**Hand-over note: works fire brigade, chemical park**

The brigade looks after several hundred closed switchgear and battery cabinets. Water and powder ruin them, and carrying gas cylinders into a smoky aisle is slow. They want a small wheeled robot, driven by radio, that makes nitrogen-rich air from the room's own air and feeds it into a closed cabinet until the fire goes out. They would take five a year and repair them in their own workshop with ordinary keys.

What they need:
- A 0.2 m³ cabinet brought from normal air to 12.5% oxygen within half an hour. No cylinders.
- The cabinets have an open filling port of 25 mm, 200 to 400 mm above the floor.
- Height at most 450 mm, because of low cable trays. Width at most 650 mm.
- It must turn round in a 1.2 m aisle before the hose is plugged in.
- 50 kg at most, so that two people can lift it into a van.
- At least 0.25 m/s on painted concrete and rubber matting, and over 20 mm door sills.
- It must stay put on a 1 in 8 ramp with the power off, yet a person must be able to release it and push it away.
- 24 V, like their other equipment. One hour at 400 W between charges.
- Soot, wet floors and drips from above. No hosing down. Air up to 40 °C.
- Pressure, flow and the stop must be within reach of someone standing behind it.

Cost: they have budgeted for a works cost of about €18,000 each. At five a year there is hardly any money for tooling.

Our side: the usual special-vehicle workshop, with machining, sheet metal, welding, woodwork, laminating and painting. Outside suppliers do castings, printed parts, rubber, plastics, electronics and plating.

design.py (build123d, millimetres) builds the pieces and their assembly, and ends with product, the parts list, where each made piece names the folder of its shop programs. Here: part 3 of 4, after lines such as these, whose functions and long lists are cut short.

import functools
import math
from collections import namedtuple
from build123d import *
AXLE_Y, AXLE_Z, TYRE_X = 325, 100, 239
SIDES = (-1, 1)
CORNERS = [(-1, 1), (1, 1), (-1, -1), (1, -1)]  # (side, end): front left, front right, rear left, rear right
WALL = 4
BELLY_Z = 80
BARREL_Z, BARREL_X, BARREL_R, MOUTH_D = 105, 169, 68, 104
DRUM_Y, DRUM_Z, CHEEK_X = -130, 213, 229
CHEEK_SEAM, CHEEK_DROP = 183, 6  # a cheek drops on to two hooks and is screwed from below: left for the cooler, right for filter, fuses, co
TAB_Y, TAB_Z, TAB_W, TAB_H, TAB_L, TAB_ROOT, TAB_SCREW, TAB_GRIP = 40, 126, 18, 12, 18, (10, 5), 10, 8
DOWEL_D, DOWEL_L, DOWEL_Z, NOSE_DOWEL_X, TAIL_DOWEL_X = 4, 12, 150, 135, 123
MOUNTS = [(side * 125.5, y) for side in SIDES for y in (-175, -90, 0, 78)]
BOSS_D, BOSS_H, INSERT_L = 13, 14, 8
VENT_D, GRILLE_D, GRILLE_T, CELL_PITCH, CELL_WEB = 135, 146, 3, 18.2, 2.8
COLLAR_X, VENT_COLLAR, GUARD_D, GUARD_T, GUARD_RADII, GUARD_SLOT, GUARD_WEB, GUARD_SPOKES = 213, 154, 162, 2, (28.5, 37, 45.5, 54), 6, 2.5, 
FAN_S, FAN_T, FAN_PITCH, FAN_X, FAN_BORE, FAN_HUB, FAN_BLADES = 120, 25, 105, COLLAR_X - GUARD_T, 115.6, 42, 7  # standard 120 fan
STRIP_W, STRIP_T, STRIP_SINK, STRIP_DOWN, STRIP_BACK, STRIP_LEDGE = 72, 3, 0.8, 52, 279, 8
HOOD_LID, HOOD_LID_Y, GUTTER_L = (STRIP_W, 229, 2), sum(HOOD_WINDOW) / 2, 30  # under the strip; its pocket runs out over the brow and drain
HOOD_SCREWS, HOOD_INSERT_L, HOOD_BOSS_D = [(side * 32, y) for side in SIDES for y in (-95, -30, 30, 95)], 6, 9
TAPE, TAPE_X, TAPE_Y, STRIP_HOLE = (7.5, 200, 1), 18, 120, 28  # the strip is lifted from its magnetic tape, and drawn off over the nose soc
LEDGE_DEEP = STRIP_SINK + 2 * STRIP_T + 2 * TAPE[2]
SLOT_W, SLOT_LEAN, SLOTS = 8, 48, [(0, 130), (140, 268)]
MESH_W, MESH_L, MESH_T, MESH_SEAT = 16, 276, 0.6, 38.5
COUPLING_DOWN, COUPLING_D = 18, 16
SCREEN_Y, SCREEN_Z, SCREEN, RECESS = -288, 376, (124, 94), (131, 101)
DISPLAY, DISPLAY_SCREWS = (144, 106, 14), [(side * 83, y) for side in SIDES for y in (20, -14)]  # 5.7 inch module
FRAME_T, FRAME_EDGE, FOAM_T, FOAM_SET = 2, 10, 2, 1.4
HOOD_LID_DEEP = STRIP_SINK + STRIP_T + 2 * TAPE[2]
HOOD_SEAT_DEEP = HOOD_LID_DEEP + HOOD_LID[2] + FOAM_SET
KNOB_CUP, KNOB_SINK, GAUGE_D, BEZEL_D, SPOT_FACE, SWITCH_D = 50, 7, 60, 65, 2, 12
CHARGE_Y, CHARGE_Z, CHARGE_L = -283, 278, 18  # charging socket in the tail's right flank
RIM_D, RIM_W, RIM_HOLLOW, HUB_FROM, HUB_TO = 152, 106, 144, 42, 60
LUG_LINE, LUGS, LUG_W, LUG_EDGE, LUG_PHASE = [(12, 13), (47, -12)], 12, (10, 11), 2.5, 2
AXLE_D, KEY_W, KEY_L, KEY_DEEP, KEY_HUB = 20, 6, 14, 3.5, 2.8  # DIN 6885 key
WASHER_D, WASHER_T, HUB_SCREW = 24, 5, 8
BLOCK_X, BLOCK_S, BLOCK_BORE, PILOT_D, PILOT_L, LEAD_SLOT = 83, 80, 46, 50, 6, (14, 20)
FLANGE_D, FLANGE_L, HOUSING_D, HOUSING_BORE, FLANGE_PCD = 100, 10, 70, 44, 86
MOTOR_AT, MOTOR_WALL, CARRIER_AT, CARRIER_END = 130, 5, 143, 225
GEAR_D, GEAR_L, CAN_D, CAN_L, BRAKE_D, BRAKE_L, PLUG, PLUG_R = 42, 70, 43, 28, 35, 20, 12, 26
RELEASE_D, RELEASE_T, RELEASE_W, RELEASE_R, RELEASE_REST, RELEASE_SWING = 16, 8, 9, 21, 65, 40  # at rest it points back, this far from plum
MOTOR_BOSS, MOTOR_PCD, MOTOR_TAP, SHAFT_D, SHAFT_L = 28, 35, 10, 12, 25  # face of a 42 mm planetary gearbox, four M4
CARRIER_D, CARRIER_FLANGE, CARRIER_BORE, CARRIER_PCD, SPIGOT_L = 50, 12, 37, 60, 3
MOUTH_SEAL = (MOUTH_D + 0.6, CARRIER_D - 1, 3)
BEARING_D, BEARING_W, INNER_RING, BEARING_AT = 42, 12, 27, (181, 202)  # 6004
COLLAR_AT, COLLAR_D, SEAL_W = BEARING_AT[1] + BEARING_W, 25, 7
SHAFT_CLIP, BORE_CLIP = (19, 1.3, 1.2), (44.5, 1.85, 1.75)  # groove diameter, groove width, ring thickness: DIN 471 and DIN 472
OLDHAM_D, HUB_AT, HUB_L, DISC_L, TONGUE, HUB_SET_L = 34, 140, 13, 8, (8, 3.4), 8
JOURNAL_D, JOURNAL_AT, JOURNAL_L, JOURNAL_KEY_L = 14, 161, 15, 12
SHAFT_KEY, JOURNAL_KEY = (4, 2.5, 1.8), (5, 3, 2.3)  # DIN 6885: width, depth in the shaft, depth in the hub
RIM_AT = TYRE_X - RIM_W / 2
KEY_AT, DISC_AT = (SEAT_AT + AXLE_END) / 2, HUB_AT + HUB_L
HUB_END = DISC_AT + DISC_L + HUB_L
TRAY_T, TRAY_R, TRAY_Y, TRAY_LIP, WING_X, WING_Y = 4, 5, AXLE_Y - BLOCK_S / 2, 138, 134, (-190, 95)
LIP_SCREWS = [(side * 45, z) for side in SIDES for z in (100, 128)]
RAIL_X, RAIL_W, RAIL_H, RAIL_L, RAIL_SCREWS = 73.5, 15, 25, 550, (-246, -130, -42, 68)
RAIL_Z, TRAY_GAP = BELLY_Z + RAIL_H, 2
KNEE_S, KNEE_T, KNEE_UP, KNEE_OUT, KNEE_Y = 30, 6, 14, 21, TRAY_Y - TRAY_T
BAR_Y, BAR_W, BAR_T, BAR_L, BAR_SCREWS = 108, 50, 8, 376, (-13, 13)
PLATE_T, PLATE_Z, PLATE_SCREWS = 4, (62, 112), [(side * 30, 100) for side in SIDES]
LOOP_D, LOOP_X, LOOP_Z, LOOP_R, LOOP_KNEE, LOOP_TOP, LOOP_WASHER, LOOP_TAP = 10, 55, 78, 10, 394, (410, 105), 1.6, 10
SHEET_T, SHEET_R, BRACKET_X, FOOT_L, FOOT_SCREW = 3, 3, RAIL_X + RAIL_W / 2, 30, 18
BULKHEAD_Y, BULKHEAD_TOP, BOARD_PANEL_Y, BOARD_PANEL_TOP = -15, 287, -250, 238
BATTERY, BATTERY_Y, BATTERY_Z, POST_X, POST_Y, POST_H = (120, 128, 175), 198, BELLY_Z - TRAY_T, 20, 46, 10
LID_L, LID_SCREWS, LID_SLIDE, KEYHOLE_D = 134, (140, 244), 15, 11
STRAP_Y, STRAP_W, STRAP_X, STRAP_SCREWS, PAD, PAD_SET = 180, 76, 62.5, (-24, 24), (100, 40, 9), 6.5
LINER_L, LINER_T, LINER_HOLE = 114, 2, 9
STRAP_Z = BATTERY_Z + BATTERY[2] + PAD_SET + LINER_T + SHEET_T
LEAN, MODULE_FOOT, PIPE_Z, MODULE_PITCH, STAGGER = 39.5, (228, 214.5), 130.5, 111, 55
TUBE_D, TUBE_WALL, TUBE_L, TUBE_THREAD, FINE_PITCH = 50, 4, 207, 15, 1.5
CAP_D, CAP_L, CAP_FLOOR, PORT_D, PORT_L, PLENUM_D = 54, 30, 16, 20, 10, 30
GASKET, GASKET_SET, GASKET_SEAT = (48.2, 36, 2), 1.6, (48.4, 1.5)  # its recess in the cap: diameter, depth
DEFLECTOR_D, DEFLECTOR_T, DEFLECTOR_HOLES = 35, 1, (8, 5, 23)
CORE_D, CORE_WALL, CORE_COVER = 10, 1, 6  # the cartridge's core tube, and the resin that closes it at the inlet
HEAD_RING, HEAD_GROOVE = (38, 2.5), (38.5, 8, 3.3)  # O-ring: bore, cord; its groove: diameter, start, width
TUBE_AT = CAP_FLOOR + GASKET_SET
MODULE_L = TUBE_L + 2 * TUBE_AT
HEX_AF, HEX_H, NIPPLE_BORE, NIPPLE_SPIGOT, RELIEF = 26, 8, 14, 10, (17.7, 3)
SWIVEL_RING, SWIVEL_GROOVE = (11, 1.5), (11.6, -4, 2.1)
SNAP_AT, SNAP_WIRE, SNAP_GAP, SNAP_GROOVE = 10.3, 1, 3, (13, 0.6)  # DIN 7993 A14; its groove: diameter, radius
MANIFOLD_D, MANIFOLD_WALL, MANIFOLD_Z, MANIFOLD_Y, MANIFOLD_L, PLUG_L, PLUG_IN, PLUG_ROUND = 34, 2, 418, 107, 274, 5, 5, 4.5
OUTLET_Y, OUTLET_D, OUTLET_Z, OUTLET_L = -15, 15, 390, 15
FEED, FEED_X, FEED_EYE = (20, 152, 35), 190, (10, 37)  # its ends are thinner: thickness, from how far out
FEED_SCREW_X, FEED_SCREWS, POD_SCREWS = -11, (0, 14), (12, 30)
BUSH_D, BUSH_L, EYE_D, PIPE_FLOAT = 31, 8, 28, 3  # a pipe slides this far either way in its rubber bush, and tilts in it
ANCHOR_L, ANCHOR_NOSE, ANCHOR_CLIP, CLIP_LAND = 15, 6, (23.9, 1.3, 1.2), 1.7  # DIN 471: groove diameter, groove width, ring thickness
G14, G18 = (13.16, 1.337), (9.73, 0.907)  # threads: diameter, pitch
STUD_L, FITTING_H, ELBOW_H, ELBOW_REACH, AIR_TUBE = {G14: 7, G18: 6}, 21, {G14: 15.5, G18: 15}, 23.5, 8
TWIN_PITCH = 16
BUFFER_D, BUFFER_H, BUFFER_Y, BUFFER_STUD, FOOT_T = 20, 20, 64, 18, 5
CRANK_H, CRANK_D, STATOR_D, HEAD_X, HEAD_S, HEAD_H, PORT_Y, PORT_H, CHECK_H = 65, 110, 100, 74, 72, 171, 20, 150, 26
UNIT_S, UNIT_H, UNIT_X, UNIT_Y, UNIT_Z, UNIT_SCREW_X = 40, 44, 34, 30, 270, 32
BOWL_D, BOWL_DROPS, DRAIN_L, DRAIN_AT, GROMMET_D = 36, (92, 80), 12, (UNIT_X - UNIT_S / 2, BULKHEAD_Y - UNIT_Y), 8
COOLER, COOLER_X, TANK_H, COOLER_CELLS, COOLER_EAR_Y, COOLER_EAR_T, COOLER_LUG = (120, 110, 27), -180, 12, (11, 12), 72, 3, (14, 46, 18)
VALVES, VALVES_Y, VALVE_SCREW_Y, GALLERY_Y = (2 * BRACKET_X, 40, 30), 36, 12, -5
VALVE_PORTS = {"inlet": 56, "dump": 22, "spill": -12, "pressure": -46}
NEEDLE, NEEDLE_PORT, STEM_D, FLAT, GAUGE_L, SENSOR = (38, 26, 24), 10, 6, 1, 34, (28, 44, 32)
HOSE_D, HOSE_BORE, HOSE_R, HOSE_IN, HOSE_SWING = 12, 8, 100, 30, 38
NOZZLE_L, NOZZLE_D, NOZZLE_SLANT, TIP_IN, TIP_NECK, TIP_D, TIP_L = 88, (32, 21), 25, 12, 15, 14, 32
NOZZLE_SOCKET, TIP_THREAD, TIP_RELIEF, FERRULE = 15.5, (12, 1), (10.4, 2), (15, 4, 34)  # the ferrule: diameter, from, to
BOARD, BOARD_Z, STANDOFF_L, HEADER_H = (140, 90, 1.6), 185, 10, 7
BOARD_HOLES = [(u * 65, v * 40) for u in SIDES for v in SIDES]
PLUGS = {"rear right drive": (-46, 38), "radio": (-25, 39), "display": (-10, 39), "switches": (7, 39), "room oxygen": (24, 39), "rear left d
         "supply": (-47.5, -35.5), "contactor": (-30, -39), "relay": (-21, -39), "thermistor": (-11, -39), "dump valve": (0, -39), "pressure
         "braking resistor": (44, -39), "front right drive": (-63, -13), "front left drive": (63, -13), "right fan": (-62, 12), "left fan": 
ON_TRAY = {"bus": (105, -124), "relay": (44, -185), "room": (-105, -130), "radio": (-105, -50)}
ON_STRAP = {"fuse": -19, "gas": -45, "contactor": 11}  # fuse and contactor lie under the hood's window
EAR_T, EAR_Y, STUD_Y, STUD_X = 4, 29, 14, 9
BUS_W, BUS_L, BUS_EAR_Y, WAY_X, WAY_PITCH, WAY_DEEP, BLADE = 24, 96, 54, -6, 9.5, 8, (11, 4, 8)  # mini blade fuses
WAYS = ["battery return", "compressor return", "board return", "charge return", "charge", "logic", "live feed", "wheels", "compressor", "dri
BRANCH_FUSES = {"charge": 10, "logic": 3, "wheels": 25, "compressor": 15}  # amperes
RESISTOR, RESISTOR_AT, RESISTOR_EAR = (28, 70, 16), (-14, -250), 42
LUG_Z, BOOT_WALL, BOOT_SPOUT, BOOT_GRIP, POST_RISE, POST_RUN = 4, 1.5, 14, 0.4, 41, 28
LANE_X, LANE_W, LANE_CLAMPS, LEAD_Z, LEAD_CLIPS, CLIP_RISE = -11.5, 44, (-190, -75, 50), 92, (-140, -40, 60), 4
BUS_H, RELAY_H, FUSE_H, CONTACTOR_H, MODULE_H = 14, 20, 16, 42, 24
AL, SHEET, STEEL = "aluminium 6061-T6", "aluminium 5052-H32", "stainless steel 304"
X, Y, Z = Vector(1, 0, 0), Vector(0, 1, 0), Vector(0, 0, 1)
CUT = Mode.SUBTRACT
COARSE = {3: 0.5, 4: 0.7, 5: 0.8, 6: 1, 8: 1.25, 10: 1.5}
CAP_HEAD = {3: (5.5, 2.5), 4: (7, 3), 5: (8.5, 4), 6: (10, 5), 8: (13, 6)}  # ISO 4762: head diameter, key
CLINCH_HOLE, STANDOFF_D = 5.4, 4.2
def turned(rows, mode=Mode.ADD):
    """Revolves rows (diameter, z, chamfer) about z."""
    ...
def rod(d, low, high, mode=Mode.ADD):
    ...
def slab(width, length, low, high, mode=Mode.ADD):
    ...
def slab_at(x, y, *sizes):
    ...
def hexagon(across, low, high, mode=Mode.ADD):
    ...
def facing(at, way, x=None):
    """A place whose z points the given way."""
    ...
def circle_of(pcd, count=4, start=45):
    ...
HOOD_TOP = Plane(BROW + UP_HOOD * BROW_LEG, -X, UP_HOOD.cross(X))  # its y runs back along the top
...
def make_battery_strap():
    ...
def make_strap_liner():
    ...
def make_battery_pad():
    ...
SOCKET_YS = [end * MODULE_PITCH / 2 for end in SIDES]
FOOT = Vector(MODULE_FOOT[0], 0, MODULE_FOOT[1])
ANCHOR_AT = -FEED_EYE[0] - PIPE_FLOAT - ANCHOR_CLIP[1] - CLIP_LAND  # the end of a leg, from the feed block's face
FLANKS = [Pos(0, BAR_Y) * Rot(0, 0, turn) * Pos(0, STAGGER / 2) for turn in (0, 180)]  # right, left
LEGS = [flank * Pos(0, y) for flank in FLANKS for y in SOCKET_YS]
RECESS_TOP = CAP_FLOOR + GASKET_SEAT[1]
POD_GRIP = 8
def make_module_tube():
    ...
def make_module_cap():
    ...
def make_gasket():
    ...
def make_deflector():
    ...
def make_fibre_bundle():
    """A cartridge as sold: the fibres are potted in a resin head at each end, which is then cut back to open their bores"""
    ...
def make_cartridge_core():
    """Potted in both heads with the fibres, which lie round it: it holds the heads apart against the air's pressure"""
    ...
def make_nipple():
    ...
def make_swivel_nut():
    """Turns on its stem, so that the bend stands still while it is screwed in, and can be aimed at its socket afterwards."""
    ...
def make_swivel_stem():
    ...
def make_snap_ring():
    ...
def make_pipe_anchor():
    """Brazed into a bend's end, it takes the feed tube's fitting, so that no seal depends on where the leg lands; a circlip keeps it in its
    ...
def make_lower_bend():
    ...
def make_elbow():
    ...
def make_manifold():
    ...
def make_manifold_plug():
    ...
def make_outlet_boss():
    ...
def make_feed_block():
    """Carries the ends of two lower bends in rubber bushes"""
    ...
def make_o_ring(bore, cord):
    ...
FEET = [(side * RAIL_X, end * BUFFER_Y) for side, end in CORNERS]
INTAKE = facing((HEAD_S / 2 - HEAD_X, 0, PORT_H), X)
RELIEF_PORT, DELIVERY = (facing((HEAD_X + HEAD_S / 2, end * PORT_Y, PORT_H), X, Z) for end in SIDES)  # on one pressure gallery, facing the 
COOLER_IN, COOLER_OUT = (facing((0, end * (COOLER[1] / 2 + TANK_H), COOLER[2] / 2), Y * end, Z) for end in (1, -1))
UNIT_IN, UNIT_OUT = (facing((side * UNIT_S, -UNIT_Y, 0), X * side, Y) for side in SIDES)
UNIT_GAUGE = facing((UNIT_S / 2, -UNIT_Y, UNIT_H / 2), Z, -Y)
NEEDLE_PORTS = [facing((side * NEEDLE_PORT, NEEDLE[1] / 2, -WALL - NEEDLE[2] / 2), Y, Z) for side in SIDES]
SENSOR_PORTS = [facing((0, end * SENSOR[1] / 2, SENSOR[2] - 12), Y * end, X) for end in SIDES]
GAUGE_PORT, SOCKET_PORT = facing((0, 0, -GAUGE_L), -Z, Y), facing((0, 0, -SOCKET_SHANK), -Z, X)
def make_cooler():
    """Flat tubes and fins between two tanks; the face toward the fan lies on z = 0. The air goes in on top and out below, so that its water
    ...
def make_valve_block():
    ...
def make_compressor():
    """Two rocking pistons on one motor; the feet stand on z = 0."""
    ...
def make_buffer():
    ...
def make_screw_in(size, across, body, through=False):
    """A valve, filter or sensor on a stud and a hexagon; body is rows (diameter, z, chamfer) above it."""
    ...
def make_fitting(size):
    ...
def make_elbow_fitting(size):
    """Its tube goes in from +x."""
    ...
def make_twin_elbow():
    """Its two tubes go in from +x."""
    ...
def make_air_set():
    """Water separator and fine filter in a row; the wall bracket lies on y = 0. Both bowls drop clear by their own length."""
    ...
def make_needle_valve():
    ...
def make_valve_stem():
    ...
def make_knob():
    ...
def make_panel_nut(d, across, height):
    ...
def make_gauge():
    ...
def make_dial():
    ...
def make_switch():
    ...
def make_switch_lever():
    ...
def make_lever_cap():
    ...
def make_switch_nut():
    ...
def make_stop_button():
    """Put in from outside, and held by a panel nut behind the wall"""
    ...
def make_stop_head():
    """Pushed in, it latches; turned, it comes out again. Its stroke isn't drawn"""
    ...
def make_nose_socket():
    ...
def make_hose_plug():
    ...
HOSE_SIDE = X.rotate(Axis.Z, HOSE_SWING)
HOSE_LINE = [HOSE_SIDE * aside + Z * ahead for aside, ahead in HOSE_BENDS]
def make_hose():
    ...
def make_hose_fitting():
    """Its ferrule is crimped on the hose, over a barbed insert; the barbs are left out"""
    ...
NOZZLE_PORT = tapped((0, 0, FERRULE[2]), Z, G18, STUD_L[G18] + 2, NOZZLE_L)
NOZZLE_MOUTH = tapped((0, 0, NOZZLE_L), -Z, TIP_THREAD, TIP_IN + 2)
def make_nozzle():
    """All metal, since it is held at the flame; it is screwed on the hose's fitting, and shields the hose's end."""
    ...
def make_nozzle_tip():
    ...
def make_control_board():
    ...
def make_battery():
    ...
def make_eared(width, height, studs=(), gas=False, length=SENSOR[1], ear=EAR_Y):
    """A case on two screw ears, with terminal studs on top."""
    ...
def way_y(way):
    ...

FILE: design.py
def make_bus_block():
    """Three bars in a closed case, with a shrouded terminal for each wire. A branch's terminal is fed through the blade fuse beside it, toward the cheek."""
    with BuildPart() as block:
        add(make_eared(BUS_W, BUS_H, length=BUS_L, ear=BUS_EAR_Y))
        with Locations(*[(WAY_X, way_y(way)) for way in WAYS]):
            rod(6.5, BUS_H - WAY_DEEP, BUS_H, CUT)
        for way in BRANCH_FUSES:
            slab_at((BUS_W - BLADE[0]) / 2 - 1, way_y(way), *BLADE[:2], BUS_H, BUS_H + BLADE[2])
    return block.part


def make_boot(stud_d, bore, height, cables=1, rise=0):
    """A rubber cap that is pushed on a stud of this height, over its nut and lugs; the cables leave along +x, rising at that angle."""
    lug = facing((0, 0, height - 3), X.rotate(Axis.Y, -rise), Y)
    with BuildPart() as boot:
        turned([(0, 0), (bore + 2 * BOOT_WALL, 0), (bore + 2 * BOOT_WALL, height + 2, 1), (0, height + 2)])
        for grow, mode in ((BOOT_WALL, Mode.ADD), (0, CUT)):
            with BuildSketch(Plane(lug).offset(stud_d / 2 + 1)):
                RectangleRounded(6.2 * cables + 2 * grow, 6.2 + 2 * grow, 3 + grow)
            extrude(amount=BOOT_SPOUT - stud_d / 2 - 1, mode=mode)
        split(bisect_by=Plane.XY, keep=Keep.TOP)
        rod(bore, 0, height - 1.5, CUT)
        rod(stud_d - BOOT_GRIP, 0, height, CUT)
    return boot.part


def make_charge_socket():
    """Its flange lies on the skin."""
    with BuildPart() as socket:
        turned([(0, 3), (13, 3), (13, 8), (COUPLING_D, 8), (COUPLING_D, 2), (19, 2, 0.5), (19, 0), (COUPLING_D, 0), (COUPLING_D, -10), (13, -10), (13, -CHARGE_L), (0, -CHARGE_L)])
    return socket.part


def make_socket_cap():
    with BuildPart() as cap:
        turned([(COUPLING_D, 2), (19, 2), (19, 10, 1), (0, 10), (0, 8.6), (COUPLING_D, 8.6)])
    return cap.part


def make_display():
    with BuildPart() as display:
        slab(*DISPLAY[:2], 0, DISPLAY[2])
        slab(14, 6, -1.5, 0)  # its socket
    return display.part


def make_fan_frame():
    """Its outlet face lies on z = 0."""
    with BuildPart() as frame:
        with BuildSketch(Plane.XY, Plane.XY.offset(FAN_T - 4)):
            RectangleRounded(FAN_S, FAN_S, 6)
        extrude(amount=4)
        rod(FAN_S - 0.4, 0, FAN_T)
        with Locations(*FAN_HOLES):
            rod(8, 0, FAN_T)
            rod(4.3, 0, FAN_T, CUT)
        rod(FAN_BORE, 0, FAN_T, CUT)
        rod(FAN_HUB, 0, 3.4)
        slab(FAN_BORE + 1, 4, 0, 3.4)
        slab(4, FAN_BORE + 1, 0, 3.4)
    return frame.part


def make_fan_rotor():
    low, high = 3.8, FAN_T - 0.5
    with BuildPart() as blade:
        for r, lean, chord in ((FAN_HUB / 2 - 4, 48, 24), (FAN_BORE / 2 - 6, 28, 38)):
            with BuildSketch(Plane.YZ.offset(r)):
                with Locations((0, (low + high) / 2)):
                    Rectangle(chord, 1.4, rotation=lean)
        loft()
    with BuildPart() as rotor:
        turned([(0, low), (FAN_HUB, low), (FAN_HUB, high, 1.5), (0, high)])
        with PolarLocations(0, FAN_BLADES):
            add(blade.part)
    return rotor.part


def make_grommet():
    with BuildPart() as grommet:
        turned([(5, 2), (GROMMET_D + 4, 2, 1), (GROMMET_D + 4, 0), (GROMMET_D, 0), (GROMMET_D, -TRAY_T), (GROMMET_D + 1.5, -TRAY_T), (GROMMET_D - 1, -TRAY_T - 2),
                (5, -TRAY_T - 2)])
    return grommet.part


def make_cable_clip(width):
    """Its adhesive foot lies on z = 0; the cables run along y."""
    with BuildPart() as clip:
        with BuildSketch(Plane.XZ):
            Rectangle(width + 8, 0.8, align=(Align.CENTER, Align.MIN))
            with Locations((0, CLIP_RISE + 0.1)):
                RectangleRounded(width + 2, 2 * CLIP_RISE, 1.5)
            with Locations((0, CLIP_RISE)):
                Rectangle(width, 6.2, mode=CUT)
        extrude(amount=6, both=True)
    return clip.part


# ================================================================ fasteners
def make_cap_screw(d, length):
    head, key = CAP_HEAD[d]
    with BuildPart() as screw:
        turned([(0, -length), (d, -length, 0.1 * d), (d, 0), (head, 0), (head, d, 0.08 * d), (0, d)])
        hexagon(key, d / 2, d, CUT)
    return screw.part


def make_button_screw(length, d=5):
    """ISO 7380, M3 or M5."""
    head, height, key = {3: (5.7, 1.65, 2), 5: (9.5, 2.75, 3)}[d]
    with BuildPart() as screw:
        turned([(0, -length), (d, -length, 0.1 * d), (d, 0), (head, 0), (head, 0.12 * d), (0.78 * head, 0.42 * d), (0.9 * d, height), (0, height)])
        hexagon(key, 0.2 * d, height, CUT)
    return screw.part


def make_set_screw(d, length):
    with BuildPart() as screw:
        turned([(0, -length), (d, -length, 0.12 * d), (d, 0), (0, 0)])
        hexagon(d / 2, -length / 2.5, 0, CUT)
    return screw.part


def make_lock_nut():
    """ISO 7040, M6."""
    with BuildPart() as nut:
        hexagon(10, 0, 5.2)
        turned([(0, 5.2), (9.4, 5.2), (8, 7), (0, 7)])
        rod(6, 0, 7, CUT)
    return nut.part


def make_insert(d, length=INSERT_L):
    with BuildPart() as insert:
        turned([(d, -length), (d + 1, -length), (d + 1, 0), (d, 0)])
    return insert.part


def make_clinch_nut():
    with BuildPart() as nut:
        turned([(4, -0.9), (CLINCH_HOLE, -0.9), (CLINCH_HOLE, 0), (7.9, 0), (7.9, 2), (4, 2)])
    return nut.part


def make_dowel():
    with BuildPart() as dowel:
        turned([(0, 0), (DOWEL_D, 0, 0.4), (DOWEL_D, DOWEL_L, 0.4), (0, DOWEL_L)])
    return dowel.part


# ================================================================ places
FLIP = Rot(180, 0, 0)
ENDS = [Rot(0, 0, 0), Rot(0, 0, 180)]  # front, rear
CARTRIDGES = [facing((0, end * AXLE_Y, AXLE_Z), X * side, Z) for side, end in CORNERS]
MODULES = [leg * Pos(FOOT) * Rot(0, -LEAN, 0) for leg in LEGS]
MODULE_ENDS = [module * end for module in MODULES for end in (Pos(), Pos(0, 0, MODULE_L) * FLIP)]  # lower, upper
FEEDS = [flank * Pos(FEED_X, 0, PIPE_Z) for flank in FLANKS]
EYES = [feed * facing((0, y, 0), X, -Y * end) for feed in FEEDS for end, y in zip(SIDES, SOCKET_YS)]  # x points to the block's middle
FEED_INLETS = [eye * Pos(0, 0, ANCHOR_AT) * FLIP for eye in EYES]
OUTLET = Pos(0, OUTLET_Y, OUTLET_Z) * FLIP
COMPRESSOR = Pos(0, DRUM_Y, RAIL_Z + BUFFER_H)

DELIVERY_ELBOW = COMPRESSOR * DELIVERY * Pos(0, 0, CHECK_H)
COOLER_PLACE = facing((COOLER_X, DRUM_Y, DRUM_Z), X, Y)
COOLER_ELBOW = facing((COOLER_PLACE * COOLER_OUT).position, -Z, X.rotate(Axis.Z, 55))
AIR_SET = Pos(UNIT_X, BULKHEAD_Y, UNIT_Z)
VALVE_BLOCK = Pos(0, VALVES_Y, RAIL_Z)
VALVE_TOPS = {name: VALVE_BLOCK * Pos(x, GALLERY_Y, VALVES[2]) for name, x in VALVE_PORTS.items()}
VALVE_ENDS = [VALVE_BLOCK * facing((side * VALVES[0] / 2, GALLERY_Y, VALVES[2] / 2), X * side, -Y) for side in SIDES]
UNITS = {name: Pos(*at, BELLY_Z) for name, at in ON_TRAY.items()} | {name: Pos(x, STRAP_Y, STRAP_Z) for name, x in ON_STRAP.items()}
EARS = [Pos(*at, BELLY_Z) for at in TRAY_EARS] + [Pos(x, STRAP_Y + y, STRAP_Z) for x, y in STRAP_EARS]
BRAKE_LEVERS = [place * Pos(0, 0, MOTOR_AT - GEAR_L - CAN_L - BRAKE_L) * Rot(0, 0, -side * RELEASE_REST) for side, place in zip(SIDES, CARTRIDGES[2:])]
POSTS = [Pos(side * POST_X, BATTERY_Y + POST_Y, BATTERY_Z + BATTERY[2]) * Rot(0, 0, turn) for side, turn in zip(SIDES, (-90, -45))]  # plus, minus; x points along the cable
STUDS = ([UNITS["fuse"] * Pos(0, end * STUD_Y, FUSE_H) * Rot(0, 0, end * 90) for end in (1, -1)]  # in, out
         + [UNITS["contactor"] * Pos(side * STUD_X, 0, CONTACTOR_H) * Rot(0, 0, -90) for side in (1, -1)])
HOOD_BOSSES = [HOOD_LID_PLACE * Pos(*at, -HOOD_LID_DEEP - HOOD_LID[2]) for at in HOOD_SCREWS]
TAB_BOSSES = [tab * Pos(-TAB_SCREW, 0) * FLIP for tab in TABS]
BOARD_PLACE = facing((0, BOARD_PANEL_Y + STANDOFF_L, BOARD_Z), Y, -X)
FANS = [facing((x, DRUM_Y, DRUM_Z), -X, Y) for x in (FAN_T - FAN_X, FAN_X)]  # in on the left, out on the right
FAN_BOSSES = [vent * Pos(*hole, COLLAR_X - CHEEK_X) * FLIP for vent in VENTS for hole in FAN_HOLES]
FRAME_BOSSES = [Pos(x, SCREEN_Y + y, DISPLAY_Z) * FLIP for x, y in DISPLAY_SCREWS]
NOZZLE = NOSE * facing(HOSE_LINE[-1] - Z * HOSE_IN, Z, HOSE_SIDE.cross(Z))
KNEES = [end * Pos(side * RAIL_X, -KNEE_Y, RAIL_Z) for end in ENDS[::-1] for side in SIDES]
TAPES = [HOOD_TOP.location * Pos(side * TAPE_X, TAPE_Y, -STRIP_SINK - STRIP_T) for side in SIDES]
LEAD_X = BRACKET_X + CLIP_RISE
GAS_IN, GAS_OUT = (UNITS["gas"] * port for port in SENSOR_PORTS)
NEEDLE_OUT, NEEDLE_IN = (KNOB * port for port in NEEDLE_PORTS)
G14_ELBOWS = [DELIVERY_ELBOW, COOLER_ELBOW, AIR_SET * UNIT_OUT]
G14_FITTINGS = [COOLER_PLACE * COOLER_IN, AIR_SET * UNIT_IN, VALVE_TOPS["inlet"]]
G18_ELBOWS = [GAUGE * GAUGE_PORT, AIR_SET * UNIT_GAUGE]
G18_FITTINGS = [GAS_IN, GAS_OUT, NEEDLE_OUT, NEEDLE_IN, NOSE * SOCKET_PORT, OUTLET]
WHEELS = ["front left wheel", "front right wheel", "rear left wheel", "rear right wheel"]
CHEEKS = ["Left cheek", "Right cheek"]
LEVERS = ["compressor switch", "discharge switch"]
RELEASES = ["left brake release", "right brake release"]


# ================================================================ words for the product
def copies(name, numbers):
    return [f"{name}-{n}" for n in (range(1, numbers + 1) if isinstance(numbers, int) else numbers)]


def put(name, numbers, way=Z, travel=60):
    return {"put": copies(name, numbers), "from": way, "travel": travel}


def group(name, steps, way=Z, travel=250, **more):
    return [{"group": name, "steps": steps}, {"put": ["@" + name], **(more or {"from": way, "travel": travel})}]


def out(place):
    return Plane(place).z_dir


def made(name, material, finish, **more):
    return {name: {"folder": name.lower().replace(" ", "_"), "material": material, "finish": finish, **more}}


def bought(name, material, finish, grams, *threads, **more):
    return {"bought": name, "material": material, "finish": finish, "grams": grams, **({"threads": list(threads)} if threads else {}), **more}


def thread(size, place, length, male=False):
    """Runs from the place down its z."""
    d, pitch = size if isinstance(size, tuple) else (size, COARSE[size])
    return {"male": male, "d": d, "pitch": pitch, "from": place.position, "to": (place * Pos(0, 0, -length)).position}


def stud_thread(size):
    return thread(size, Pos(), STUD_L[size], True)


def run(d, finish, *corners):
    """A cable or tube along straights, bent to 3.3 diameters at their corners."""
    points = [Vector(p) for p in corners]
    ways = [(b - a).normalized() for a, b in zip(points, points[1:])]
    through = [(points[0], ways[0])]
    for p, m, n in zip(points[1:], ways, ways[1:]):
        leg = 3.3 * d * math.tan(math.radians(m.get_angle(n) / 2))
        through += [(p - m * leg, m), (p + n * leg, n)]
    return {"d": d, "finish": finish, "through": [["chassis", p, way] for p, way in through + [(points[-1], ways[-1])]]}


def mouth(fitting, ahead, elbow=None):
    """Where a tube leaves a straight fitting or an elbow, and a point ahead of it."""
    place = fitting * (facing((ELBOW_REACH, 0, ELBOW_H[elbow]), X) if elbow else Pos(0, 0, FITTING_H))
    return [place.position, (place * Pos(0, 0, ahead)).position]


def air(start, *corners, end, finish="blue plastic"):
    return run(AIR_TUBE, finish, *start, *corners, *end[::-1])


def lead(plug, d, ahead, *corners, finish="grey rubber", aside=0):
    """From a header on the board straight forward, then along the corners; None keeps the last corner's coordinate."""
    points = [tuple((BOARD_PLACE * Pos(*PLUGS[plug]) * Pos(aside, 0, BOARD[2] + HEADER_H + k)).position) for k in (0, ahead)]
    return wire(d, finish, *points, *corners)


def wire(d, finish, *corners):
    points = [tuple(corners[0])]
    for corner in corners[1:]:
        points.append(tuple(old if new is None else new for old, new in zip(points[-1], corner)))
    return run(d, finish, *points)


def terminal(unit, x, y, height):
    return (UNITS[unit] * Pos(x, y, height + LUG_Z)).position


def lug_at(stud, ahead=0, aside=0):
    return (stud * Pos(ahead, aside, LUG_Z)).position


def from_post(post):
    """Out of a battery post's boot, and up to the level of the fuse's studs."""
    start = (post * Pos(0, 0, POST_H - 3)).position
    return [start, start + Plane(post).x_dir * POST_RUN + Z * (POST_RUN * math.tan(math.radians(POST_RISE)))]


def to_way(way, height):
    """Over the right rail and under the compressor's foot, then down into that way's terminal in the bus block."""
    end = (UNITS["bus"] * Pos(WAY_X, way_y(way), BUS_H - WAY_DEEP)).position
    return [(None, end.Y, height), (end.X, None, None), end]


def feed_tube(inlet, twin, outer):
    """From a twin elbow in a loop of slack, out through the sill's window, to the end of a leg."""
    start = (twin * Pos(ELBOW_REACH, 0, ELBOW_H[G14])).position + Z * (TWIN_PITCH / 2 * (-1 if outer else 1))
    end, turn = mouth(inlet, 27, G18)
    return wire(AIR_TUBE, "blue plastic", start, (None, -20 - 12 * outer, None), (None, None, 184 + 12 * outer), (None, turn.Y, None), (None, None, PIPE_Z), turn, end)


def cartridge_steps(k):
    """Axle with its bearings into the carrier, motor into the housing, then the two together."""
    way, kind, n = out(CARTRIDGES[k - 1]), "Front" if k < 3 else "Rear", [(k - 1) % 2 + 1]
    bearing = lambda b: {"put": copies("Bearing inner ring", [b]) + copies("Bearing outer ring", [b]), "from": -way, "travel": 60}
    axle = [put("Stub axle", [k]), bearing(2 * k), put("Inner spacer", [k], -way), put("Bearing spacer", [k], -way), bearing(2 * k - 1), put("Shaft circlip", [k], -way),
            put("Coupling key", [k], Z, 20), put("Axle hub", [k], -way), put("Hub set screw", [2 * k], Z, 20)]
    carrier = [put("Bearing carrier", [k]), *group(f"axle {k}", axle, way, 90), put("Bore circlip", [k], way), put("Lip seal", [k], way), put("Key", [k], Z, 20)]
    motor = {"put": [f"{kind} {part}-{n[0]}" for part in ("gearbox", "motor", "motor shaft")] + copies("Brake lever", n) * (k > 2), "from": -way, "travel": 100}
    four = range(4 * k - 3, 4 * k + 1)
    steps = [put("Drive housing", [k]), motor, put("Motor screw", four, way, 30), put("Motor hub", [k], way), put("Hub set screw", [2 * k - 1], Z, 20),
             put("Coupling disc", [k], way), *group(f"carrier {k}", carrier, way, 60), put("Carrier screw", four, way, 100)]
    return [*group(f"cartridge {k}", steps, way, 200), put("Flange screw", four, way, 180), put("Mouth seal", [k], way, 100)]


def module_steps(k):
    """A cartridge in its tube, closed at both ends; then the bend, which is brazed before it gets its O-ring and its nut."""
    way, along = out(MODULES[k - 1]), Plane(LEGS[k - 1]).x_dir
    cartridge = [{"put": [f"Fibre bundle-{k}", f"Cartridge core-{k}"], "from": way, "travel": 60}, put("Cartridge O-ring", [2 * k - 1], -way, 20), put("Cartridge O-ring", [2 * k], way, 20)]
    steps = [put("Module tube", [k]), *group(f"membrane {k}", cartridge, way, 230)]
    steps += group(f"inlet cap {k}", [put("Module cap", [2 * k - 1]), put("Deflector", [k], way), put("Gasket", [2 * k - 1], way)], -way, 60)
    steps += group(f"outlet cap {k}", [put("Module cap", [2 * k]), put("Gasket", [2 * k], -way)], way, 60)
    bend = [put("Lower bend", [k]), put("Pipe anchor", [k], -along, 20), *[put(name, [k], way, 30) for name in ("Swivel stem", "Swivel O-ring", "Swivel nut", "Snap ring")]]
    return [*group(f"module {k}", steps, -way, 30), *group(f"bend {k}", bend, -way, 30)]


def feed_steps(k):
    """The bends are aimed at their eyes by their swivels, and the block is pushed on until it lies over its holes in the cross bar."""
    way, two = Plane(FEEDS[k - 1]).x_dir, [2 * k - 1, 2 * k]
    steps = [put("Feed block", [k]), put("Pipe bush", two, way, 20), put(("Right pod", "Left pod")[k - 1], 1, way, 110), put("Pod screw", two, -Z, 40), put("Pipe ring", two, way, 20)]
    return [*group(f"feed {k}", steps, -way, 30), put("Anchor circlip", two, -way, 40), put("Feed elbow", two, -way, 50)]


def guard_steps(k):
    way, two = Y * (3 - 2 * k), [2 * k - 1, 2 * k]
    steps = [put(("End plate", "Rear plate")[k - 1], 1), put("Loop screw", two, -way, 30), put("Loop washer", two, way, 20), put("Loop bar", [k], way, 30)]
    return [put("Axle housing", [k], way), put("Lip screw", range(4 * k - 3, 4 * k + 1), -way, 30), *group(f"guard {k}", steps, way, 30), put("Plate screw", two, way, 20),
            put("Knee", two), put("Knee bolt", two, -way, 30), put("Knee screw", two)]


def cheek_steps(k):
    way, two, four = out(VENTS[k - 1]), [2 * k - 1, 2 * k], range(4 * k - 3, 4 * k + 1)
    steps = [put(CHEEKS[k - 1], 1), put("Cheek insert", two, -Z, 20), put("Fan insert", four, -way), put("Grille", [k], way, 20), put("Fan guard", [k], -way),
             {"put": [f"Fan frame-{k}", f"Fan rotor-{k}"], "from": -way, "travel": 60}, put("Fan screw", four, -way)]
    return [*group(f"cheek {k}", steps, path=[Z * CHEEK_DROP, way * 120]), put("Cheek screw", two, -Z, 40)]


if __name__ == "__main__":
    cap_screw, button_screw = functools.cache(make_cap_screw), functools.cache(make_button_screw)
    tyre, rim, hub_washer, key, stub_axle = make_tyre(), make_rim(), make_hub_washer(), make_key(), make_stub_axle()
    drive_housing, bearing_carrier, bearing_spacer, lip_seal = make_drive_housing(), make_bearing_carrier(), make_bearing_spacer(), make_lip_seal()
    gearbox, front_motor, rear_motor, motor_shaft = make_gearbox(), make_motor(), make_motor(brake=True), make_motor_shaft()
    motor_hub, axle_hub, coupling_disc = make_coupling_hub(SHAFT_D, SHAFT_KEY, True), make_coupling_hub(JOURNAL_D, JOURNAL_KEY, False), make_coupling_disc()
    coupling_key, brake_lever, mouth_seal, rim_cover = make_plate(JOURNAL_KEY_L, JOURNAL_KEY[0], JOURNAL_KEY[0]), make_brake_lever(), make_mouth_seal(), make_rim_cover()
    inner_ring, outer_ring = make_ring(INNER_RING, AXLE_D, BEARING_W), make_ring(BEARING_D, INNER_RING + 0.2, BEARING_W)
    shaft_circlip, bore_circlip = make_circlip(SHAFT_CLIP[0], SHAFT_CLIP[2], 2.3, 4, 3.6), make_circlip(BORE_CLIP[0], BORE_CLIP[2], -3.6, 5.9, 7)
    axle_housing, rail, loop_bar, grille, mesh = make_axle_housing(), make_rail(), make_loop_bar(), make_grille(), make_plate(MESH_L, MESH_W, MESH_T)
    module_tube, module_cap, gasket, deflector, nipple = make_module_tube(), make_module_cap(), make_gasket(), make_deflector(), make_nipple()
    fibre_bundle, cartridge_ring, lower_bend, elbow, manifold_plug = make_fibre_bundle(), make_o_ring(*HEAD_RING), make_lower_bend(), make_elbow(), make_manifold_plug()
    cartridge_core, swivel_nut, swivel_stem, swivel_ring, snap_ring = make_cartridge_core(), make_swivel_nut(), make_swivel_stem(), make_o_ring(*SWIVEL_RING), make_snap_ring()
    feed_block, pipe_bush, pipe_ring, pipe_anchor = make_feed_block(), make_pipe_bush(), make_pipe_ring(), make_pipe_anchor()
    anchor_circlip, twin_elbow, inner_spacer, brake_handle = make_circlip(ANCHOR_CLIP[0], ANCHOR_CLIP[2], 2.7, 4.4, 4), make_twin_elbow(), make_inner_spacer(), make_brake_handle()
    stud_boot, post_boot, hood_insert = make_boot(5, 13, 7, cables=2), make_boot(6, 15, POST_H, rise=POST_RISE), make_insert(3, HOOD_INSERT_L)
    large_elbow, gauge_elbow, inlet_fitting, small_fitting = make_elbow_fitting(G14), make_elbow_fitting(G18), make_fitting(G14), make_fitting(G18)
    buffer, fan_frame, fan_rotor = make_buffer(), make_fan_frame(), make_fan_rotor()
    switch, switch_lever, lever_cap, switch_nut, panel_nut = make_switch(), make_switch_lever(), make_lever_cap(), make_switch_nut(), make_panel_nut(COUPLING_D, 19, 4)
    dowel, clinch_nut, small_insert, large_insert = make_dowel(), make_clinch_nut(), make_insert(4), make_insert(5)
    standoff, loop_washer, lock_nut, tape = make_ring(STANDOFF_D, 3, STANDOFF_L), make_ring(18, 6.4, LOOP_WASHER), make_lock_nut(), make_plate(*TAPE)
    hub_set_screw = make_set_screw(4, HUB_SET_L)
    fan_guard, knee, cable_clip, cable_clamp = make_fan_guard(), make_knee(), make_cable_clip(6.2), make_cable_clip(LANE_W)
    pair = [(0, -STUD_Y), (0, STUD_Y)]
    under = Pos(0, 0, BELLY_Z - TRAY_T)
    assembly = Compound(children=[
        Pos() * make_nose_shell(),  # Nose shell-1
        Pos() * make_drum_shell(),  # Drum shell-1
        Pos() * make_tail_shell(),  # Tail shell-1
        Pos() * make_left_cheek(),  # Left cheek-1
        Pos() * make_right_cheek(),  # Right cheek-1
        *[place * Pos(0, 0, -DOWEL_L / 2) * dowel for place in NOSE_DOWELS + TAIL_DOWELS],  # Dowel
        *[boss * large_insert for boss in TAB_BOSSES],  # Cheek insert
        *[boss * Pos(0, 0, TAB_GRIP) * button_screw(16) for boss in TAB_BOSSES],  # Cheek screw
        *[Pos(*at, BELLY_Z) * FLIP * large_insert for at in MOUNTS],  # Shell insert
        *[under * Pos(at) * FLIP * button_screw(12) for at in MOUNTS],  # Shell screw
        *[vent * Pos(0, 0, -GRILLE_T) * grille for vent in VENTS],  # Grille
        *[boss * small_insert for boss in FAN_BOSSES],  # Fan insert
        *[vent * Pos(0, 0, FAN_X - CHEEK_X) * fan_guard for vent in VENTS],  # Fan guard
        *[place * fan_frame for place in FANS],  # Fan frame
        *[place * fan_rotor for place in FANS],  # Fan rotor
        *[boss * Pos(0, 0, GUARD_T + FAN_T) * cap_screw(4, 35) for boss in FAN_BOSSES],  # Fan screw
        Pos() * make_hood_strip(),  # Hood strip-1
        *[place * tape for place in TAPES],  # Strip tape
        *[place * Pos(0, 0, -TAPE[2]) * tape for place in TAPES],  # Hood tape
        HOOD_LID_PLACE * Pos(0, 0, -HOOD_LID_DEEP - HOOD_LID[2]) * make_hood_lid(),  # Hood lid-1
        HOOD_LID_PLACE * Pos(0, 0, -HOOD_SEAT_DEEP) * make_hood_gasket(),  # Hood gasket-1
        *[boss * hood_insert for boss in HOOD_BOSSES],  # Hood insert
        *[boss * Pos(0, 0, HOOD_LID[2]) * button_screw(8, 3) for boss in HOOD_BOSSES],  # Hood screw
        *[slot_place(side) * Pos(SLOTS[-1][1] / 2, 0, MESH_SEAT) * mesh for side in SIDES],  # Slot mesh
        Pos(0, SCREEN_Y, DISPLAY_Z) * make_display(),  # Display-1
        Pos(0, SCREEN_Y, SCREEN_Z - FOAM_T) * make_display_gasket(),  # Display gasket-1
        Pos(0, SCREEN_Y, DISPLAY_Z - FRAME_T) * make_display_frame(),  # Display frame-1
        *[boss * small_insert for boss in FRAME_BOSSES],  # Frame insert
        *[boss * Pos(0, 0, FRAME_T) * cap_screw(4, 10) for boss in FRAME_BOSSES],  # Frame screw
        KNOB * make_needle_valve(),  # Needle valve-1
        KNOB * make_valve_stem(),  # Valve stem-1
        KNOB * make_knob(),  # Flow knob-1
        GAUGE * make_gauge(),  # Gauge-1
        GAUGE * make_dial(),  # Gauge dial-1
        GAUGE * Pos(0, 0, -WALL - 5) * make_ring(GAUGE_D + 8, GAUGE_D, 5),  # Gauge ring-1
        *[place * gauge_elbow for place in G18_ELBOWS],  # Gauge elbow
        STOP * make_stop_button(),  # Stop button-1
        STOP * make_stop_head(),  # Stop head-1
        *[place * switch for place in TOGGLES],  # Switch
        *[place * switch_lever for place in TOGGLES],  # Switch lever
        *[place * lever_cap for place in TOGGLES],  # Lever cap
        *[place * switch_nut for place in TOGGLES],  # Switch nut
        NOSE * make_nose_socket(),  # Nose socket-1
        *[place * panel_nut for place in (KNOB, NOSE * Pos(0, 0, STRIP_SINK - LEDGE_DEEP) * FLIP, CHARGE * Pos(0, 0, -WALL) * FLIP, STOP * Pos(0, 0, -WALL) * FLIP)],  # Panel nut
        NOSE * make_hose_plug(),  # Hose plug-1
        NOSE * make_hose(),  # Hose-1
        NOZZLE * make_hose_fitting(),  # Hose fitting-1
        NOZZLE * make_nozzle(),  # Nozzle-1
        NOZZLE * Pos(0, 0, NOZZLE_L) * make_nozzle_tip(),  # Nozzle tip-1

        Pos() * make_tray(),  # Tray-1
        *[Pos(side * RAIL_X, 0, BELLY_Z) * rail for side in SIDES],  # Rail
        *[under * Pos(side * RAIL_X, y) * FLIP * button_screw(12) for side in SIDES for y in RAIL_SCREWS],  # Rail screw
        *[end * Pos(0, AXLE_Y, AXLE_Z) * axle_housing for end in ENDS],  # Axle housing
        *[end * facing((x, KNEE_Y, z), -Y) * cap_screw(6, 14) for end in ENDS for x, z in LIP_SCREWS],  # Lip screw
        *[place * knee for place in KNEES],  # Knee
        *[place * facing((0, KNEE_T, KNEE_UP), Y) * cap_screw(6, 20) for place in KNEES],  # Knee bolt
        *[place * Pos(0, KNEE_OUT, KNEE_T) * cap_screw(5, 16) for place in KNEES],  # Knee screw
        facing((0, AXLE_Y + BLOCK_S / 2, AXLE_Z), Y, -X) * make_end_plate(),  # End plate-1
        facing((0, -AXLE_Y - BLOCK_S / 2, AXLE_Z), -Y, X) * make_rear_plate(),  # Rear plate-1
        *[end * facing((x, LOOP_FOOT - LOOP_WASHER, z), Y) * cap_screw(6, 14) for end in ENDS for x, z in PLATE_SCREWS],  # Plate screw
        *[end * Pos(0, LOOP_FOOT, LOOP_Z) * loop_bar for end in ENDS],  # Loop bar
        *[end * facing((side * LOOP_X, LOOP_FOOT, LOOP_Z), -Y) * loop_washer for end in ENDS for side in SIDES],  # Loop washer
        *[end * facing((side * LOOP_X, AXLE_Y + BLOCK_S / 2, LOOP_Z), -Y) * cap_screw(6, 14) for end in ENDS for side in SIDES],  # Loop screw
        Pos(0, BAR_Y, RAIL_Z) * make_cross_bar(),  # Cross bar-1
        *[under * Pos(side * RAIL_X, BAR_Y + y) * FLIP * button_screw(35) for side in SIDES for y in BAR_SCREWS],  # Bar screw
        Pos(0, BOARD_PANEL_Y, RAIL_Z) * make_board_panel(),  # Board panel-1
        Pos(0, BULKHEAD_Y, RAIL_Z) * make_bulkhead(),  # Bulkhead-1
        Pos(0, STRAP_Y, RAIL_Z) * make_battery_strap(),  # Battery strap-1
        *[Pos(side * RAIL_X, y, RAIL_Z + SHEET_T) * cap_screw(5, 12) for y in RAIL_TOPS[:2] + RAIL_TOPS[3:] for side in SIDES],  # Foot screw

        *[place * drive_housing for place in CARTRIDGES],  # Drive housing
        *[place * Pos(*at, BLOCK_X + FLANGE_L) * cap_screw(6, 20) for place in CARTRIDGES for at in circle_of(FLANGE_PCD)],  # Flange screw
        *[place * Pos(0, 0, MOTOR_AT) * gearbox for place in CARTRIDGES[:2]],  # Front gearbox
        *[place * Pos(0, 0, MOTOR_AT) * front_motor for place in CARTRIDGES[:2]],  # Front motor
        *[place * Pos(0, 0, MOTOR_AT) * motor_shaft for place in CARTRIDGES[:2]],  # Front motor shaft
        *[place * Pos(0, 0, MOTOR_AT) * gearbox for place in CARTRIDGES[2:]],  # Rear gearbox
        *[place * Pos(0, 0, MOTOR_AT) * rear_motor for place in CARTRIDGES[2:]],  # Rear motor
        *[place * Pos(0, 0, MOTOR_AT) * motor_shaft for place in CARTRIDGES[2:]],  # Rear motor shaft
        *[place * brake_lever for place in BRAKE_LEVERS],  # Brake lever
        *[place * HANDLE_SEAT * brake_handle for place in BRAKE_LEVERS],  # Brake handle
        *[place * Pos(*at, MOTOR_FACE) * cap_screw(4, 12) for place in CARTRIDGES for at in circle_of(MOTOR_PCD)],  # Motor screw
        *[place * Pos(0, 0, HUB_AT) * motor_hub for place in CARTRIDGES],  # Motor hub
        *[place * Pos(0, 0, DISC_AT) * coupling_disc for place in CARTRIDGES],  # Coupling disc
        *[place * Pos(0, 0, HUB_END) * FLIP * axle_hub for place in CARTRIDGES],  # Axle hub
        *[place * facing((key_top(JOURNAL_D, JOURNAL_KEY), 0, JOURNAL_AT + JOURNAL_KEY_L / 2), X, Z) * coupling_key for place in CARTRIDGES],  # Coupling key
        *[place * facing((key_top(d, sizes) + HUB_SET_L, 0, z), X) * hub_set_screw for place in CARTRIDGES
          for d, sizes, z in ((SHAFT_D, SHAFT_KEY, DISC_AT - HUB_L / 2), (JOURNAL_D, JOURNAL_KEY, HUB_END - HUB_L / 2))],  # Hub set screw
        *[place * bearing_carrier for place in CARTRIDGES],  # Bearing carrier
        *[place * Pos(*at, CARRIER_AT + CARRIER_FLANGE) * cap_screw(5, 20) for place in CARTRIDGES for at in circle_of(CARRIER_PCD, start=0)],  # Carrier screw
        *[place * Pos(0, 0, z) * inner_ring for place in CARTRIDGES for z in BEARING_AT],  # Bearing inner ring
        *[place * Pos(0, 0, z) * outer_ring for place in CARTRIDGES for z in BEARING_AT],  # Bearing outer ring
        *[place * Pos(0, 0, BEARING_AT[0] + BEARING_W) * bearing_spacer for place in CARTRIDGES],  # Bearing spacer
        *[place * Pos(0, 0, BEARING_AT[0] + BEARING_W) * inner_spacer for place in CARTRIDGES],  # Inner spacer
        *[place * Pos(0, 0, BEARING_AT[0] - SHAFT_CLIP[2]) * shaft_circlip for place in CARTRIDGES],  # Shaft circlip
        *[place * Pos(0, 0, COLLAR_AT) * bore_circlip for place in CARTRIDGES],  # Bore circlip
        *[place * Pos(0, 0, CARRIER_END - SEAL_W) * lip_seal for place in CARTRIDGES],  # Lip seal
        *[place * Pos(0, 0, BARREL_X - (WALL + MOUTH_SEAL[2]) / 2) * mouth_seal for place in CARTRIDGES],  # Mouth seal
        *[place * stub_axle for place in CARTRIDGES],  # Stub axle

        *[place * facing((AXLE_D / 2 - KEY_DEEP, 0, KEY_AT), X, Z) * key for place in CARTRIDGES],  # Key
        *[place * Pos(0, 0, RIM_AT) * rim for place in CARTRIDGES],  # Rim
        *[place * Pos(0, 0, RIM_AT) * rim_cover for place in CARTRIDGES],  # Rim cover
        *[Pos(side * TYRE_X, end * AXLE_Y, AXLE_Z) * Rot(-LUG_PHASE, 0, 0) * tyre for side, end in CORNERS],  # Tyre
        *[place * Pos(0, 0, RIM_AT + HUB_TO) * hub_washer for place in CARTRIDGES],  # Hub washer
        *[place * Pos(0, 0, RIM_AT + HUB_TO + WASHER_T) * cap_screw(HUB_SCREW, 20) for place in CARTRIDGES],  # Hub screw

        *[place * Pos(0, 0, TUBE_AT) * module_tube for place in MODULES],  # Module tube
        *[place * Pos(0, 0, TUBE_AT) * fibre_bundle for place in MODULES],  # Fibre bundle
        *[place * Pos(0, 0, TUBE_AT + CORE_COVER) * cartridge_core for place in MODULES],  # Cartridge core
        *[place * Pos(0, 0, TUBE_AT + HEAD_GROOVE[1] + HEAD_GROOVE[2] / 2) * cartridge_ring for place in MODULE_ENDS],  # Cartridge O-ring
        *[place * Pos(0, 0, (CAP_FLOOR + TUBE_AT - GASKET[2]) / 2) * gasket for place in MODULE_ENDS],  # Gasket
        *[place * Pos(0, 0, CAP_FLOOR - DEFLECTOR_T) * deflector for place in MODULES],  # Deflector
        *[place * module_cap for place in MODULE_ENDS],  # Module cap
        *[place * nipple for place in MODULE_ENDS[1::2]],  # Nipple
        *[place * swivel_nut for place in MODULES],  # Swivel nut
        *[place * swivel_stem for place in MODULES],  # Swivel stem
        *[place * Pos(0, 0, SWIVEL_GROOVE[1] + SWIVEL_GROOVE[2] / 2) * swivel_ring for place in MODULES],  # Swivel O-ring
        *[place * Pos(0, 0, SNAP_AT) * snap_ring for place in MODULES],  # Snap ring
        *[leg * lower_bend for leg in LEGS],  # Lower bend
        *[leg * elbow for leg in LEGS],  # Elbow
        Pos(0, MANIFOLD_Y, MANIFOLD_Z) * make_manifold(),  # Manifold-1
        *[facing((0, MANIFOLD_Y + end * MANIFOLD_L / 2, MANIFOLD_Z), Y * end) * manifold_plug for end in SIDES],  # Manifold plug
        Pos(0, OUTLET_Y, OUTLET_Z) * make_outlet_boss(),  # Outlet boss-1
        *[feed * feed_block for feed in FEEDS],  # Feed block
        *[eye * Pos(0, 0, -BUSH_L) * pipe_bush for eye in EYES],  # Pipe bush
        *[eye * Pos(0, 0, ANCHOR_AT) * pipe_anchor for eye in EYES],  # Pipe anchor
        *[eye * Pos(0, 0, ANCHOR_AT + CLIP_LAND) * anchor_circlip for eye in EYES],  # Anchor circlip
        *[inlet * gauge_elbow for inlet in FEED_INLETS],  # Feed elbow
        *[feed * Pos(FEED_SCREW_X, y - STAGGER / 2, -FEED[2] / 2 - BAR_T) * FLIP * cap_screw(5, 16) for feed in FEEDS for y in FEED_SCREWS],  # Feed screw
        FEEDS[0] * make_right_pod(),  # Right pod-1
        FEEDS[1] * make_left_pod(),  # Left pod-1
        *[feed * Pos(FEED_SCREW_X, y, -FEED[2] / 2 - POD_GRIP) * FLIP * cap_screw(4, 16) for feed in FEEDS for y in POD_SCREWS],  # Pod screw
        *[eye * pipe_ring for eye in EYES],  # Pipe ring

        *[COMPRESSOR * Pos(*at, -BUFFER_H) * buffer for at in FEET],  # Buffer
        COMPRESSOR * make_compressor(),  # Compressor-1
        *[COMPRESSOR * Pos(*at, FOOT_T) * lock_nut for at in FEET],  # Compressor nut
        COMPRESSOR * INTAKE * make_screw_in(G14, 17, [(40, 6, 3), (40, 42, 3)]),  # Intake filter-1
        COMPRESSOR * DELIVERY * make_screw_in(G14, 17, [(17, 12), (17, CHECK_H)], True),  # Check valve-1
        COMPRESSOR * RELIEF_PORT * make_screw_in(G14, 14, [(14, 8), (14, 38, 2)]),  # Relief valve-1
        COOLER_PLACE * make_cooler(),  # Cooler-1
        *[boss * small_insert for boss in COOLER_BOSSES],  # Cooler insert
        *[boss * Pos(0, 0, COOLER_EAR_T) * cap_screw(4, 10) for boss in COOLER_BOSSES],  # Cooler screw
        AIR_SET * make_air_set(),  # Air set-1
        *[AIR_SET * facing((side * UNIT_SCREW_X, SHEET_T, 0), Y) * cap_screw(5, 12) for side in SIDES],  # Air set screw
        Pos(*DRAIN_AT, BELLY_Z) * make_grommet(),  # Grommet-1
        VALVE_BLOCK * make_valve_block(),  # Valve block-1
        *[VALVE_BLOCK * Pos(side * RAIL_X, VALVE_SCREW_Y, VALVES[2]) * cap_screw(5, 40) for side in SIDES],  # Valve block screw
        *[place * inlet_fitting for place in G14_FITTINGS],  # Inlet fitting
        VALVE_TOPS["dump"] * make_screw_in(G14, 19, [(26, 10, 1), (26, 48, 1)]),  # Dump valve-1
        VALVE_TOPS["spill"] * make_screw_in(G14, 19, [(30, 14, 2), (30, 46, 2), (20, 46), (20, 66, 1)]),  # Spill valve-1
        VALVE_TOPS["pressure"] * make_screw_in(G14, 22, [(21, 10), (21, 50, 2)]),  # Pressure sensor-1
        *[place * large_elbow for place in G14_ELBOWS],  # Large elbow
        *[place * twin_elbow for place in VALVE_ENDS],  # Twin elbow
        *[place * small_fitting for place in G18_FITTINGS],  # Small fitting

        Pos(0, BATTERY_Y, BATTERY_Z) * make_battery(),  # Battery-1
        Pos(0, BATTERY_Y, BATTERY_Z - SHEET_T) * make_battery_lid(),  # Battery lid-1
        *[under * Pos(side * RAIL_X, y, -SHEET_T) * FLIP * button_screw(16) for side in SIDES for y in LID_SCREWS],  # Lid screw
        Pos(0, STRAP_Y, STRAP_Z - SHEET_T - LINER_T) * make_strap_liner(),  # Strap liner-1
        Pos(0, STRAP_Y, STRAP_Z - SHEET_T - LINER_T - PAD[2]) * make_battery_pad(),  # Battery pad-1
        UNITS["bus"] * make_bus_block(),  # Bus block-1
        UNITS["relay"] * make_eared(30, RELAY_H, [(k * STUD_X, y) for k in SIDES for _, y in pair]),  # Compressor relay-1
        UNITS["room"] * make_eared(20, MODULE_H),  # Room oxygen sensor-1
        UNITS["radio"] * make_eared(20, MODULE_H),  # Radio receiver-1
        UNITS["fuse"] * make_eared(22, FUSE_H, pair),  # Fuse-1
        UNITS["gas"] * make_eared(SENSOR[0], SENSOR[2], gas=True),  # Gas sensor-1
        UNITS["contactor"] * make_eared(34, CONTACTOR_H, [(k * STUD_X, 0) for k in SIDES]),  # Contactor-1
        Pos(*RESISTOR_AT, BELLY_Z) * Rot(0, 0, 90) * make_eared(RESISTOR[0], RESISTOR[2], length=RESISTOR[1], ear=RESISTOR_EAR),  # Braking resistor-1
        *[place * post_boot for place in POSTS],  # Post boot
        *[place * stud_boot for place in STUDS],  # Stud boot
        *[ear * Pos(0, 0, EAR_T) * cap_screw(4, 10) for ear in EARS],  # Ear screw
        *[ear * Pos(0, 0, -(TRAY_T if n < len(TRAY_EARS) else SHEET_T)) * FLIP * clinch_nut for n, ear in enumerate(EARS)],  # Clinch nut
        CHARGE * make_charge_socket(),  # Charge socket-1
        CHARGE * make_socket_cap(),  # Socket cap-1
        BOARD_PLACE * make_control_board(),  # Control board-1
        *[BOARD_PLACE * Pos(*at, -STANDOFF_L) * standoff for at in BOARD_HOLES],  # Standoff
        *[BOARD_PLACE * Pos(*at, BOARD[2]) * cap_screw(3, 8) for at in BOARD_HOLES],  # Board screw
        *[Pos(LANE_X, y, BELLY_Z) * cable_clamp for y in LANE_CLAMPS],  # Cable clamp
        *[facing((side * BRACKET_X, y, LEAD_Z), X * side, Z) * cable_clip for side in SIDES for y in LEAD_CLIPS],  # Cable clip
    ])

    # Skid steering asks 5, 9 and 12 N m a wheel at a friction of 0.4, 0.7 and 1; 37 mN m/A x 156 x 0.72 gives 13 N m at the rated 3.2 A, and 20 at the drivers' limit of 5 A.
    FRONT_DRIVE = "brushless planetary gear motor 42 mm, 156:1, 24 V 70 W, 31 rpm, gearbox 15 N m and 22 peak, with Hall sensors"
    REAR_DRIVE = FRONT_DRIVE + " and 24 V 4 W spring brake with hand release and release switch, 0.1 N m at the motor"
    FAN, GAUGE_NAME = "axial fan 120 x 120 x 25, 24 V, 135 m3/h", "flush panel pressure gauge 60, 0 to 10 bar, G1/8"
    VALVE, TOGGLE = "panel needle valve G1/8, 10 bar, 3 turns", "sealed toggle switch M12, 3 positions, 10 A 28 V"
    STOP_NAME = "sealed latching stop button M16, mushroom head 40, turned to release, 3 A 30 V DC"
    COUPLING = "swivel quick coupling with friction seal of 0.8 N m, 6 bore, bulkhead M16"
    MEMBRANE = "hollow-fibre nitrogen membrane cartridge 42 x 207 on a core tube, potted and cut open at both ends, 10 bar"
    motor_threads = [thread(4, Pos(at), MOTOR_TAP) for at in circle_of(MOTOR_PCD)]
    hub_threads = [thread(4, facing((OLDHAM_D / 2, 0, HUB_L / 2), X), (OLDHAM_D - bore) / 2 - sizes[2]) for bore, sizes in ((SHAFT_D, SHAFT_KEY), (JOURNAL_D, JOURNAL_KEY))]
    MAGNETIC_TAPE = "self-adhesive neodymium magnet tape 7.5 x 1, 200 long, pull 22 N"
    bush, cap_thread, port_thread = (COUPLING_D, 1), (TUBE_D, FINE_PITCH), (PORT_D, FINE_PITCH)
    lane, low, middle, high = BELLY_Z + CLIP_RISE, RAIL_Z + 3.3, RAIL_Z + 8.8, RAIL_Z + 14.5
    product = {
        "name": "Habot-mini fire-fighting robot",
        "yearly": 5,
        "pieces": {
            **{name: piece for part in ("Nose shell", "Drum shell", "Tail shell", "Left cheek", "Right cheek", "Left pod", "Right pod")
               for name, piece in made(part, "PA12", "white paint").items()},
            **made("Grille", SHEET, "white paint"),
            **made("Fan guard", SHEET, "black anodised"),
            **made("Hood strip", "acrylic", "#15171a plastic"),
            **made("Pipe ring", "rubber EPDM", "black rubber"),
            **made("Pipe bush", "rubber EPDM", "black rubber"),
            **made("Nozzle", AL, "white paint", threads=[thread(G18, Pos(0, 0, FERRULE[2]) * FLIP, NOZZLE_PORT.thread), thread(TIP_THREAD, Pos(0, 0, NOZZLE_L), NOZZLE_MOUTH.thread)]),
            **made("Nozzle tip", AL, "#3d8fd0 anodised", threads=[thread(TIP_THREAD, Pos(0, 0, -TIP_RELIEF[1]), TIP_IN - TIP_RELIEF[1], True)]),
            **made("Mouth seal", "rubber EPDM", "#dcdcda rubber"),
            **made("Tyre", "rubber NR", "#dcdcda rubber"),
            **made("Rim", AL, "#e6e6e6 paint"),
            **made("Rim cover", SHEET, "#e6e6e6 paint"),
            **made("Hub washer", "brass C360", "brass"),
            **made("Stub axle", "steel C45", "blackened steel"),
            **made("Inner spacer", "steel C45", "blackened steel"),
            **made("Loop bar", STEEL, "white paint"),
            **made("End plate", SHEET, "black anodised"),
            **made("Rear plate", SHEET, "black anodised"),
            **made("Hood lid", SHEET, "black anodised"),
            **made("Axle housing", AL, "black anodised"),
            **{name: piece for part in ("Tray", "Bulkhead", "Board panel", "Battery strap", "Battery lid", "Display frame", "Deflector")
               for name, piece in made(part, SHEET, "aluminium").items()},
            **{name: piece for part in ("Rail", "Knee", "Cross bar", "Drive housing", "Bearing carrier", "Bearing spacer", "Feed block", "Valve block")
               for name, piece in made(part, AL, "aluminium").items()},
            **made("Module tube", AL, "satin anodised aluminium",
                   threads=[thread(cap_thread, Pos(0, 0, z), TUBE_THREAD, True) for z in (TUBE_THREAD, TUBE_L)]),
            **made("Module cap", AL, "satin anodised aluminium",
                   threads=[thread(cap_thread, Pos(0, 0, CAP_L), CAP_L - RECESS_TOP - RELIEF[1]), thread(port_thread, Pos(0, 0, PORT_L), PORT_L)]),
            **{name: piece for part in ("Nipple", "Swivel nut")
               for name, piece in made(part, "brass C360", "brass", threads=[thread(port_thread, Pos(0, 0, PORT_L), PORT_L - RELIEF[1], True)]).items()},
            **made("Swivel stem", STEEL, "stainless steel"),
            **made("Pipe anchor", STEEL, "stainless steel"),
            **{name: piece for part in ("Lower bend", "Elbow", "Manifold", "Manifold plug", "Outlet boss")
               for name, piece in made(part, STEEL, "polished stainless steel").items()},
            **made("Gasket", "rubber FKM", "black rubber"),
            **made("Strap liner", "PET", "white plastic"),
            **made("Battery pad", "foam", "black foam"),
            **made("Display gasket", "foam", "black foam"),
            **made("Hood gasket", "foam", "black foam"),
            **made("Control board", "FR4", "green"),

            "Front gearbox": bought(FRONT_DRIVE, "steel and zinc", "steel", 430, *motor_threads),
            "Front motor": bought(FRONT_DRIVE, "zinc steel", "grey zinc steel", 150),
            "Front motor shaft": bought(FRONT_DRIVE, "steel C45", "steel", 32),
            "Rear gearbox": bought(REAR_DRIVE, "steel and zinc", "steel", 430, *motor_threads),
            "Rear motor": bought(REAR_DRIVE, "zinc steel", "grey zinc steel", 250),
            "Rear motor shaft": bought(REAR_DRIVE, "steel C45", "steel", 32),
